Subject: Joint for control rods, new tractor range

We build small tractors and implement carriers. Their steering and shift rods push and pull on levers that do not move in the same plane. We need a male rod end, complete with whatever fixes it to the lever, 20,000 a year. It should be a middle-priced part: sound and repairable by replacement, but not aircraft grade.

The rod is tapped 1/2-20 UNF right hand and locked with a jam nut 8 mm thick. We want at least 8 mm of length adjustment, and no more than 70 mm from the joint's centre to the end of its thread. The lever is 10 mm thick with a 1/2 in hole, its edges broken by 0.5 mm. It takes a 2.5 mm washer and an 11 mm high 1/2-20 UNF nut. The fitter must be able to tighten that nut with spanners from the lever side of the joint.

Room is tight. A panel stands 13 mm from the joint's centre on the side away from the lever, and a bracket, no higher than the rod, 20 mm beyond the centre at the end away from the rod. The lever must be free to turn about the axis of its hole and to tilt at least 20 degrees in every direction.

The rod works at 2 kN, push and pull. A 6 kN overload must leave nothing bent. When something snags, the joint must also take 2.5 kN along the axis of the lever's hole, either way, without coming apart. Drivers feel slack, so radial play when new must stay under 0.1 mm. Mass is 200 g at most.

The machines live outdoors in rain and mud, from -25 to 100 °C. Our customers already go round with a hand grease gun, whose coupler is 15 mm across. The joint may be on that round or need no care at all.

We have bar lathes, mills, grinders, presses and an assembly shop. Outside firms nearby do forging, casting, moulding, sheet work, cold heading, heat treatment and plating, and catalogue parts are easy to get.

The designer's answer:

**What the panel and the bracket decide**

The rod's force crosses the joint at the ball's centre, while the lever sits some way along whatever pin carries it. So that pin is a short cantilever, and everything else is mostly in plain tension or bearing. I design for more than the brief asks: 7.5 kN along the rod and 2.9 kN along the pin as proof loads, and 2.5 kN as the working load.

The simplest product is an ordinary rod end with a loose bolt through its ball. The panel rules it out. With a ball 15.9 mm wide, even an 8 mm thin nut on the far side ends 7.95 + 8 = 16 mm from the centre, and the panel is at 13. I therefore want a stud that ends almost flush with the ball. A riveted tail 0.8 mm high does this. At full tilt the part that comes nearest the panel is the edge of the ball's own flat, 11 mm from the centre.

Ball and stud could also be one piece. But the ball wants to be very hard against wear, and the stud tough against bending. Upsetting such a ball from 12.7 mm wire would also gather nearly four diameters of wire, which takes more than one blow, and the sphere would have to be ground with a stud in the way. Two pieces let each have its own steel.

**Tilt against strength**

The ball is 23.8 mm in diameter and runs in a seat of 23.89. The race closes over it to a throat 5.5 mm either side of the middle. The stud has a collar against the ball, and tilt ends when the collar meets the race. With a collar of 14.5 mm that happens at acos(11/23.89) - asin(14.5/23.89) = 25.2 degrees. A collar of 16.5 mm would stop at 19 degrees and miss the brief. A collar of 13.5 mm would have no flat to sit on, because the ball's bore is chamfered out to that diameter.

Beyond the hexagon the stud cannot grow either, as the lever's hole is 1/2 in, so its steel must do the work. With the nut tight, bending peaks under the hexagon, where the lever's face lies, 19.5 mm from the ball's centre. The shank there is 11.82 mm, the diameter for thread rolling. Taken as a plain cantilever from there, 7.5 kN x 19.5 mm on a section modulus of 162 mm³ gives 900 MPa. Boron bolt steel 23MnB4, hardened to about 34 HRC, yields at about 940. That leaves only 40 MPa for the nut's preload, so 7.5 kN isn't shown with the nut tight. I give this corner a 1 mm radius, which the broken edge of the lever's hole accepts. A 5/8 in joint would ease the stress, but it fits neither the rod nor the lever, and its mass would grow by 1.25³, to about 350 g.

The hexagon is 15.8 mm across flats for a 5/8 in spanner and 4.2 mm high. It ends in a flange 20 mm across and 2 mm thick, which lies on the lever. A bare hexagon would touch the lever on only 39 mm², and the tight nut's 23.6 kN would press it in with about 610 MPa. The flange has 165 mm², which makes 143 MPa. Beyond it are 26 mm of stud. Lever, washer and nut take 23.5, and the full thread reaches 25.1.

**A race that closes round the ball**

The ball could be trapped by squeezing the body's eye straight onto it. Then the whole body, shank and all, would go through the closing dies, and the fit could not be ground or gauged on its own. I use a separate race, closed round the ball by radial dies, rolled until it runs free, then ground outside. At 20,000 a year the dies are worth having. The race must be ductile and free of lead, so it is S355, zinc plated.

Its throat is 21.2 mm across, 2.6 less than the ball. A push of 2.9 kN along the stud spreads over a ring of about 91 mm², or 32 MPa. The ball is 100Cr6, hardened to about 60 HRC, ground and chrome plated.

The race is pressed into a 27 mm eye and held by a lip rolled over its chamfer on each face. At 2.9 kN a lip sees 30 MPa in shear over 27π x 1.13 mm. Both press fits eat into the play. I start with 0.09 mm; coatings take 0.036 and the presses up to 0.032, which leaves at least 0.022.

A dry plastic liner would need no grease, but mud would stay in it. Since the gun comes round anyway, I choose steel on steel with grease, and leave both mouths open so that fresh grease pushes dirt out.

**Getting grease in through a thin wall**

The head is a 33.3 mm sphere at its far end, so the eye's wall is only 3.15 mm thick at the side. A fitting with 4.85 mm of thread does not fit there. On the far end it would stand nearly 10 mm proud and hit the bracket. I put it toward the shank, where the head runs out into the neck. On an axis 50 degrees from the shank there are 5.3 mm of metal under a 6.5 mm spot face. A coupler that comes down to the fitting's hexagon clears the body by about 3 mm.

The fitting is bought, with a 10-32 thread. Its 4.83 mm port lies wholly within the width of the race's outer groove. Grease runs round the race in a groove 5 mm wide and 0.5 deep, through one 1.5 mm hole, and into a groove 2 mm wide and 0.25 deep facing the ball. Because the outer groove runs all round, the race can be pressed in at any angle.

**The body**

Head, neck and shank are all turned about one axis, so the body comes from bar. A forging would still need its thread, eye and flats cut. Two milled flats bring the head to 12.7 mm and leave a raised rim round the eye for the lips. The steel is S355, because those rims must roll over without cracking. At 7.5 kN the two eye walls, about 70 mm² together, carry a mean of 107 MPa.

The neck is 11 mm, just under the thread's root, so the thread can run out into it. The shank ends 61.9 mm from the centre with about 36 mm of full thread. With 19 mm screwed in and 8 for the jam nut, 9 are left for adjustment. The body is plated with 8 µm of zinc before assembly, and both threads, on shank and stud, are made 0.05 mm under size to make room for it.

**Putting it together**

1. Lay the oiled ball in the open race, close the race, free it, grind its outside and wash it.
2. Press the race into the eye, roll both lips, and gauge the play.
3. Press the stud through the ball up to its collar, support the flange, and rivet the soft tail.
4. Screw in the fitting with thread lock and pump until grease shows at the ball.
5. Bag the joint with its lock nut, a washer and a tag that gives the nut's torque.

**Against the brief**

- Rod side: met. 9 mm of adjustment for the 8 asked, 61.9 mm from centre to end of the 70 allowed.
- Lever side: met. Full thread passes the nut by 1.6 mm, and the hexagon is on the lever side.
- Panel and bracket: met, with 11 mm used of 13 and 16.7 of 20.
- Tilt and turning: met, 25.2 degrees every way for the 20 asked, and free rotation. Past about 14 degrees the edge of the ball's flat passes inside the race's mouth, so the bearing area shrinks.
- 2 kN working load: to be tested. With the nut tight, the flange carries the bending: at 2 kN x 19.5 mm = 39 Nm its edge lifts only if the preload is under 10.6 kN. With a slack nut I estimate the fillet at its endurance limit at 2.5 kN and the thread above it, so the nut must be kept tight. A broken stud means lost steering, so every joint is packed with an all-metal lock nut, also 11 mm high, and none may go on a steering rod without it.
- 6 kN overload: to be tested. Under the hexagon the stud sees 721 MPa against 940, before the nut's preload is added. With a slack nut the load moves out to the first thread, 21.5 mm from the centre, where 129 Nm on a root of about 11.1 mm gives about 960 MPa, just past yield. So this too rests on a tight nut. The overload leaves 219 MPa x 110 mm² = 24 kN for preload, so I set the nut's torque at 45 Nm. At a nut factor of 0.15 that gives 45 Nm / (0.15 x 12.7 mm) = 23.6 kN; at 0.2, with 15 Nm lost to the lock nut's own grip, it gives 11.8 kN. Tests with the bought nut must confirm both. At 23.6 kN the twist of tightening, about 70 MPa in shear, brings the stud to about 944 MPa, just too much. So it must be hardened to about 37 HRC, which yields near 1,030 and would cover the slack nut too.
- 2.5 kN along the stud: missed where the shank has to carry it. Race, lips and rivet hold 2.9 kN (the rivet at 61 MPa in shear over 12.7π x 1.2 mm), but the neck starts to bend at about 1.9 kN, and exposed thread sooner: about 1.4 kN at the longest setting, where it could fold before 2.5. Harder steel would help, but the same steel has to roll over the race. So before release the body needs a heat-treated steel, such as 42CrMo4, that yields above 2.5 kN x 34 mm / 134 mm³ = 634 MPa, with its rims softened again. Trials must show that they roll without cracking, and the body will cost more.
- Play: met by calculation, about 0.02 to 0.05 mm of the 0.1 allowed. The rolled seat's own spread isn't in that sum, so the gauge in step 2 must reject any joint that reaches 0.1.
- Mass: missed as packed, though the bare joint is about 180 g. The model has 186 g, but its threads are drawn full, and their grooves take off 8. The lock nut adds 17, which makes 195, and a washer 27 mm across 8 more: 203 against 200. A 7 mm hole, 18 mm deep, in the shank's end would save 5; it has yet to be drawn.
- Weather and temperature: to be tested. Steel and lithium grease suit the range, but there is no seal, so the joint depends on its greasing. A mud trial must set the interval and prove the zinc.
- Coupler: met, about 3 mm clear of the body. At the shortest setting, a jam nut 19 mm across flats comes within about 0.6 mm of it.
- Price: not costed; the bought work and the heat-treated body must be quoted first. 20,000 a year suits the tooling. Repair is by swapping the whole joint, which two nuts release.

The model doesn't have the stronger body yet: it is still S355. Nor does it have the lock nut and washer, which are packed loose.

design.py (build123d, millimetres) builds the pieces and their assembly, and ends with product, the parts list, where each made piece names the folder of its shop programs. Its other words: bodies: what moves as one, the first standing still; joins: how the copies of a body hold; joints: a tree, each at 0 in the pose drawn; holds_by: the pair that keeps a setting, or hand, or load; stops: copies that meet at the end of a range; springs: their two ends; order: each copy with the way it comes from, and how far; show: about six seconds of the product at work; stands: false if it is held, hung or bolted down; mounted: what a wall, door or bench holds; set: formed after fitting; part_of: the larger machine; carries: the load of its use; yearly: how many are made in a year; spec: the ratings, loads, sizes and flows of such a product; tolerances: datums, sizes and fits that matter, by piece.

FILE: design.py
"""Male rod end, 1/2-20, with a riveted stud and a grease fitting."""
from math import acos, asin, cos, degrees, radians, sin, sqrt, tan

from build123d import *


THREAD_D, PITCH = 12.7, 1.27  # 1/2-20 UNF-2A, on shank and stud
THREAD_ALLOWANCE = 0.05  # both threads are made so much under size: class 2A, with room for the zinc
TIP_CHAMFER = 0.9

# Body, from the ball's centre
HEAD_D, HEAD_W = 33.3, 12.7
FLANK_R = 27  # the arc from the head's equator to the neck
NECK_D, NECK_R = 11, 2
SHANK_END, SHANK_THREAD = 61.9, 38.1
EYE_D = 27  # after plating
STAKE_D, TRACK_D, TRACK_DEPTH = 25.9, 28.2, 0.1  # on each face, the lip that is rolled over the race, and the roller's track
PORT_X, PORT_ANGLE = 4.8, 50  # where the grease port's axis crosses the shank's, and how steeply
PORT_SEAT, SPOT_D = 15.2, 6.5  # the fitting's spot face, along that axis
PORT_D, PORT_PITCH = 4.83, 0.794  # 10-32 UNF

# Ball
BALL_D, BALL_W = 23.8, 15.9
BALL_BORE, BALL_CHAMFER = 12.7, 0.4

# Race
RACE_W, MOUTH_D, MOUTH_DEPTH = 12.2, 21.8, 0.6  # at full swing the stud's collar lies flat on the mouth's cone
RACE_CHAMFER = 1  # the eye's lips lie on it, and leave a groove round the race's face
PLAY = 0.09  # on bare diameters; chrome and zinc take 0.036 and both press fits up to 0.032, which leaves 0.02 to 0.05
RACE_PRESS = 0.04  # of the ground race in the plated eye, on diameter and at most
GALLERY_W, GALLERY_DEPTH = 5, 0.5  # the grease way round the outside, which also clears the fitting's tip
CHANNEL_W, CHANNEL_DEPTH, FEED_D = 2, 0.25, 1.5  # the grease way facing the ball, and the hole to it

# Stud, from the ball's centre
STUD_END, STUD_THREAD = 45.5, 24  # the thread runs out behind the hexagon
HEX_AF, HEX_FROM, HEX_TO = 15.8, 13.3, 19.5  # for a 5/8 in spanner, with the flange at its end
FLANGE_D, FLANGE_H = 20, 2  # spreads the nut's preload, which would sink a bare hexagon into the lever
RIVET_D, RIVET_H, RIVET_R = 13.9, 0.8, 0.3
DISH_D, DISH_DEPTH = 8.6, 0.8
COLLAR_D, COLLAR_R = 14.5, 0.3  # the ball is pressed up to the collar, and its chamfer clears the fillet
STUD_PRESS = 0.016  # of the bare journal in the bare bore, on diameter and at most: light, as the ball is hard
ROOT_R = 1  # under the hexagon, where the stud bends most; it clears the deburred edge of a 1/2 in hole
STUD_TILT, STUD_TURN = 4, -10

# Grease fitting, from its seat
FITTING_H, SHOULDER_D, FITTING_TURN = 9.8, 6, 10
FLATS_AF, FLATS_FROM, FLATS_TO, CORNERS_D = 6.35, 1.1, 3.6, 7.1  # for a 1/4 in spanner
WAIST_D, WAIST_Z = 4.8, 4.8
BULB_D, BULB_FROM, BULB_TO = 6.3, 6.2, 6.9
NOSE_D, NOSE_R = 4.3, 0.5
RECESS_D, RECESS_DEPTH = 3.5, 0.1  # in the nose, round the inlet
INLET_D, INLET_SINK = 1.5, 1.9
FITTING_THREAD, FITTING_POINT = 4.85, 0.5  # length and chamfer
CHAMBER_D, LIP = 2.8, 0.5  # the lip keeps the spring in
INLET_DEPTH, CHECK_D, CHECK_LIFT = 2.5, 2, 1  # the check ball shuts the inlet from behind
SPRING_D, SPRING_WIRE, SPRING_FREE = 2, 0.3, 12.3  # fitted 2 shorter than free

THREAD_FROM = SHANK_END - SHANK_THREAD
PORT = Pos(PORT_X, 0, 0) * Rot(0, 0, PORT_ANGLE) * Rot(0, 90, 0) * Pos(0, 0, PORT_SEAT)
FEED_ANGLE = PORT_ANGLE - degrees(asin(2 * PORT_X * sin(radians(PORT_ANGLE)) / EYE_D))  # where the port enters the eye
RACE_D, SEAT_D = EYE_D + RACE_PRESS, BALL_D + PLAY
THROAT_Z = RACE_W / 2 - MOUTH_DEPTH
JOURNAL_D = BALL_BORE + STUD_PRESS
CREST_D = THREAD_D - THREAD_ALLOWANCE
ROLLING_D = CREST_D - 0.65 * PITCH  # the stud's shank before its thread is rolled
CHECK_Z = FITTING_H - INLET_DEPTH - sqrt(CHECK_D**2 - INLET_D**2) / 2
SPRING_FOOT = LIP - FITTING_THREAD
SPRING_TOP = CHECK_Z - sqrt(CHECK_D**2 - (SPRING_D - 2 * SPRING_WIRE) ** 2) / 2


def hexagon(across_flats, z0, z1):
    """A hexagon on the Z axis, its corners chamfered at 30 degrees."""
    face, rim = 0.49 * across_flats, 0.6 * across_flats
    drop = (rim - face) * tan(radians(30))
    with BuildPart() as prism:
        with BuildSketch(Plane.XY.offset(z0)):
            RegularPolygon(across_flats / 2, 6, major_radius=False)
        extrude(amount=z1 - z0)
        with BuildSketch(Plane.XZ):
            Polygon((0, z0), (face, z0), (rim, z0 + drop), (rim, z1 - drop), (face, z1), (0, z1), align=None)
        revolve(axis=Axis.Z, mode=Mode.INTERSECT)
    return prism.part


def body_outline():
    """Half the turned section: dome, flank, neck and shank."""
    head, neck, crest = HEAD_D / 2, NECK_D / 2, THREAD_D / 2
    foot = (sqrt(FLANK_R**2 - (FLANK_R - head + neck) ** 2), neck)
    with BuildSketch() as outline:
        with BuildLine():
            RadiusArc((-head, 0), (0, head), head)
            RadiusArc((0, head), foot, FLANK_R)
            Polyline(foot, (THREAD_FROM, neck), (THREAD_FROM + crest - neck, crest), (SHANK_END - TIP_CHAMFER, crest),
                     (SHANK_END, crest - TIP_CHAMFER), (SHANK_END, 0), (-head, 0))
        make_face()
        fillet(outline.vertices().sort_by_distance(foot)[0], NECK_R)
    return outline.sketch


def make_body():
    """Shank along X, eye along Z, with both lips rolled over the race's chamfers."""
    eye, lip, face = EYE_D / 2, STAKE_D / 2, HEAD_W / 2
    root, track = (RACE_W + RACE_PRESS) / 2 - RACE_CHAMFER, face - TRACK_DEPTH
    with BuildPart() as body:
        revolve(body_outline(), Axis.X)
        split(bisect_by=Plane.XY.offset(HEAD_W / 2), keep=Keep.BOTTOM)
        split(bisect_by=Plane.XY.offset(-HEAD_W / 2), keep=Keep.TOP)
        with BuildSketch(Plane.XZ):
            Polygon((0, 0), (eye, 0), (eye, root), (lip, root + eye - lip), (lip, track), (TRACK_D / 2, track),
                    (TRACK_D / 2, face), (0, face), align=None)
            mirror(about=Plane.XZ)
        revolve(axis=Axis.Z, mode=Mode.SUBTRACT)
        with BuildSketch(Plane(PORT)):
            Circle(SPOT_D / 2)
        extrude(amount=SPOT_D, mode=Mode.SUBTRACT)
        with Locations(PORT):
            Hole(PORT_D / 2, PORT_SEAT)
    return body.part


def make_race():
    """As closed round the ball and ground outside."""
    outer, seat, face = RACE_D / 2, SEAT_D / 2, RACE_W / 2
    throat = (sqrt(seat**2 - THROAT_Z**2), THROAT_Z)
    with BuildPart() as race:
        with BuildSketch(Plane.XZ):
            with BuildLine():
                Polyline((seat, 0), (outer, 0), (outer, face - RACE_CHAMFER), (outer - RACE_CHAMFER, face),
                         (MOUTH_D / 2, face), throat)
                RadiusArc(throat, (seat, 0), seat)
            make_face()
            mirror(about=Plane.XZ)
            with Locations((outer, 0)):
                Rectangle(2 * GALLERY_DEPTH, GALLERY_W, mode=Mode.SUBTRACT)
            Rectangle(SEAT_D + 2 * CHANNEL_DEPTH, CHANNEL_W, mode=Mode.SUBTRACT)
        revolve(axis=Axis.Z)
        with Locations(Plane.YZ.offset(outer)):
            Hole(FEED_D / 2, outer)
    return race.part


def make_ball():
    with BuildPart() as ball:
        Sphere(BALL_D / 2)
        Cylinder(BALL_D, BALL_W, mode=Mode.INTERSECT)
        Hole(BALL_BORE / 2)
        chamfer(ball.edges(Select.LAST).filter_by(GeomType.CIRCLE), BALL_CHAMFER)
    return ball.part


def make_stud():
    """As riveted: head, journal, collar, hexagon, flange and thread follow each other along Z."""
    flat, journal, crest, shank = BALL_W / 2, JOURNAL_D / 2, THREAD_D / 2, ROLLING_D / 2
    top, thread = -flat - RIVET_H, STUD_END - STUD_THREAD
    with BuildPart() as stud:
        with BuildSketch(Plane.XZ) as half:
            Polygon((0, top + DISH_DEPTH), (DISH_D / 2, top), (RIVET_D / 2, top), (RIVET_D / 2, -flat),
                    (journal + BALL_CHAMFER, -flat), (journal, BALL_CHAMFER - flat), (journal, flat),
                    (COLLAR_D / 2, flat), (COLLAR_D / 2, HEX_TO - FLANGE_H), (FLANGE_D / 2, HEX_TO - FLANGE_H),
                    (FLANGE_D / 2, HEX_TO), (shank, HEX_TO), (shank, thread), (crest, thread),
                    (crest, STUD_END - TIP_CHAMFER), (crest - TIP_CHAMFER, STUD_END), (0, STUD_END), align=None)
            for corner, radius in (((RIVET_D / 2, top), RIVET_R), ((journal, flat), COLLAR_R), ((shank, HEX_TO), ROOT_R)):
                fillet(half.vertices().sort_by_distance(corner)[0], radius)
        revolve(axis=Axis.Z)
        add(hexagon(HEX_AF, HEX_FROM, HEX_TO))
    return stud.part


def make_grease_fitting():
    shoulder, bulb = (SHOULDER_D / 2, FLATS_TO), (BULB_D / 2, BULB_FROM)
    with BuildPart() as fitting:
        with BuildSketch(Plane.XZ) as half:
            with BuildLine():
                ThreePointArc(shoulder, (WAIST_D / 2, WAIST_Z), bulb)
                Polyline(bulb, (BULB_D / 2, BULB_TO), (NOSE_D / 2, FITTING_H), (0, FITTING_H), (0, -FITTING_THREAD),
                         (PORT_D / 2 - FITTING_POINT, -FITTING_THREAD), (PORT_D / 2, FITTING_POINT - FITTING_THREAD),
                         (PORT_D / 2, 0), (SHOULDER_D / 2, 0), shoulder)
            make_face()
            fillet([corner for corner in half.vertices() if corner.X > 0 and corner.Y > WAIST_Z], NOSE_R)
        revolve(axis=Axis.Z)
        add(hexagon(FLATS_AF, FLATS_FROM, FLATS_TO))
        Cylinder(CORNERS_D / 2, 3 * FITTING_H, mode=Mode.INTERSECT)
        with Locations((0, 0, FITTING_H)):
            Hole(RECESS_D / 2, RECESS_DEPTH)
        with Locations((0, 0, FITTING_H - RECESS_DEPTH)):
            CounterSinkHole(INLET_D / 2, INLET_SINK / 2, counter_sink_angle=90)
        with BuildSketch(Plane.XY.offset(SPRING_FOOT)):
            Circle(CHAMBER_D / 2)
        extrude(amount=FITTING_H - INLET_DEPTH - SPRING_FOOT, mode=Mode.SUBTRACT)
    return fitting.part


def make_check_ball():
    with BuildPart() as ball:
        Sphere(CHECK_D / 2)
    return ball.part


def make_check_spring():
    with BuildPart() as spring:
        with BuildSketch():
            Circle(SPRING_D / 2)
            Circle(SPRING_D / 2 - SPRING_WIRE, mode=Mode.SUBTRACT)
        extrude(amount=SPRING_TOP - SPRING_FOOT)
    return spring.part


CENTRE = (0, 0, HEAD_D / 2)
EYE = Location(CENTRE, (90, 0, 0))
RACE = EYE * Rot(0, 0, FEED_ANGLE)
SWIVEL = Location(CENTRE, (-90 - STUD_TILT, 0, STUD_TURN))
FITTING = EYE * PORT * Rot(0, 0, FITTING_TURN)
STUD_AXIS, PORT_AXIS = Plane(SWIVEL).z_dir, Plane(FITTING).z_dir

# The stud swings from square until its collar meets the race
SWING = degrees(acos(2 * THROAT_Z / SEAT_D) - asin(COLLAR_D / SEAT_D))
SIDE_SWING = degrees(acos(cos(radians(SWING)) / cos(radians(STUD_TILT))))
SWINGS = {"tilt": [-SIDE_SWING, SIDE_SWING], "lean": [-SWING - STUD_TILT, SWING - STUD_TILT]}
UNIT = f"straight grease fitting 10-32 UNF with thread lock and ball check, spring {SPRING_WIRE} x {SPRING_D}, free length {SPRING_FREE}"

if __name__ == "__main__":
    assembly = Compound(children=[
        EYE * make_body(),  # Body-1
        RACE * make_race(),  # Race-1
        SWIVEL * make_ball(),  # Ball-1
        SWIVEL * make_stud(),  # Stud-1
        FITTING * make_grease_fitting(),  # Grease fitting-1
        FITTING * Pos(0, 0, CHECK_Z) * make_check_ball(),  # Check ball-1
        FITTING * Pos(0, 0, SPRING_FOOT) * make_check_spring(),  # Check spring-1
    ])

product = {
    "name": "Male rod end 1/2-20 with stud and grease fitting",
    "yearly": 20000,
    "pieces": {
        # Body and race are both formed cold, so their steel has no lead
        "Body": {"folder": "body", "material": "structural steel S355", "finish": "zinc steel", "set": True},
        "Race": {"folder": "race", "material": "structural steel S355", "finish": "zinc steel", "set": True},
        "Ball": {"folder": "ball", "material": "bearing steel 100Cr6", "finish": "chrome"},
        "Stud": {"folder": "stud", "material": "bolt steel 23MnB4", "finish": "zinc steel", "set": True},
        "Grease fitting": {"bought": UNIT, "material": "steel", "finish": "zinc steel", "threads": [
            {"male": True, "d": PORT_D, "pitch": PORT_PITCH, "from": [0, 0, 0], "to": [0, 0, -FITTING_THREAD]}]},
        "Check ball": {"bought": UNIT, "material": "steel", "finish": "blackened steel"},
        "Check spring": {"bought": UNIT, "material": "spring steel"},
    },
    "bodies": {"housing": ["Body-1", "Race-1", "Grease fitting-1", "Check spring-1"],
               "stud": ["Ball-1", "Stud-1"], "check": ["Check ball-1"]},
    "joins": [["Race-1", "Body-1", "press"], ["Body-1", "Race-1", "stake"],
              ["Stud-1", "Ball-1", "press"], ["Stud-1", "Ball-1", "stake"]],
    "joints": [
        # The race does not clamp the ball: the linkage sets its angle, and a loose stud may sink to its stop
        {"name": "swivel", "type": "ball", "on": "housing", "moves": "stud", "at": CENTRE, "axis": STUD_AXIS,
         "range": SWINGS, "holds_by": ["Race-1", "Ball-1"]},
        {"name": "valve", "type": "slide", "on": "housing", "moves": "check", "at": FITTING.position + PORT_AXIS * CHECK_Z,
         "axis": -PORT_AXIS, "range": [0, CHECK_LIFT], "holds_by": "load"},
    ],
    "stops": [*({"joint": f"swivel.{way}", "at": end, "between": ["Stud-1", "Race-1"]} for way in SWINGS for end in SWINGS[way]),
              {"joint": "valve", "at": 0, "between": ["Check ball-1", "Grease fitting-1"]}],
    "springs": [{"copy": "Check spring-1", "from": ["housing", FITTING.position + PORT_AXIS * SPRING_FOOT],
                 "to": ["check", FITTING.position + PORT_AXIS * SPRING_TOP]}],
    "order": [
        {"put": ["Ball-1"]},
        # The race is swaged on the ball, rolled free, and then ground outside
        {"put": ["Race-1"], "from": [0, -1, 0], "travel": 25},
        # The eye is pressed over the race and staked on both faces; then the play is gauged again
        {"put": ["Body-1"], "from": [0, -1, 0], "travel": 25},
        {"put": ["Stud-1"], "from": STUD_AXIS, "travel": 25},
        {"put": ["Grease fitting-1", "Check ball-1", "Check spring-1"], "from": PORT_AXIS, "travel": 12},
    ],
    "show": [
        {"move": {"swivel.tilt": 24}, "seconds": 0.7}, {"move": {"swivel.tilt": -24}, "seconds": 1.1},
        {"move": {"swivel.tilt": 0, "swivel.lean": -28}, "seconds": 0.8}, {"move": {"swivel.lean": 20}, "seconds": 1.1},
        {"move": {"swivel.lean": 0, "swivel.turn": 360}, "seconds": 1.7},
        {"move": {"valve": CHECK_LIFT}, "seconds": 0.3}, {"move": {"valve": 0}, "seconds": 0.3},
    ],
    # The stud is bolted to its lever, and the link pulls on the shank
    "carries": [{"on": ["Body-1"], "newtons": 2500, "way": [1, 0, 0]}],
    "stands": False, "mounted": ["Stud-1"], "part_of": "control linkage",
    # Close bands keep both press fits tight without overstraining the thin eye or the hard ball; all but the eye are ground and bare
    "tolerances": {"Body": {"features": [{"at": [-EYE_D / 2, 0, 0], "size": "H7"}]},
                   "Race": {"features": [{"at": [-RACE_D / 2, 0, side * RACE_W / 4], "size": "h6"} for side in (-1, 1)]},
                   "Ball": {"features": [{"at": [BALL_BORE / 2, 0, 0], "size": "H5"}]},
                   "Stud": {"features": [{"at": [JOURNAL_D / 2, 0, 0], "size": "h5"}]}},
    "spec": {
        "size": [78.6, None, None], "grams": 180, "use": "vehicle, outdoor", "celsius": [-30, 110],
        "mates": [["Body-1", "1/2-20"], ["Stud-1", "1/2-20"]],
        # Proof loads, both through the stud: along the shank, and on the head away from the lever
        "loads": [{"on": "Body-1", "newtons": 7500, "way": [1, 0, 0], "at": (SHANK_END, 0, HEAD_D / 2)},
                  {"on": "Body-1", "newtons": 2900, "way": -STUD_AXIS, "at": CENTRE}],
        # From the race's hole the grease goes on round the ball and out at both mouths
        "flows": [{"of": "grease", "bar": 200, "in": FITTING.position + PORT_AXIS * (FITTING_H - INLET_DEPTH / 2),
                   "out": (RACE * Pos((SEAT_D + RACE_D) / 4, 0, 0)).position,
                   "open": {"valve": CHECK_LIFT}, "shut": {"valve": 0}}],
    },
}
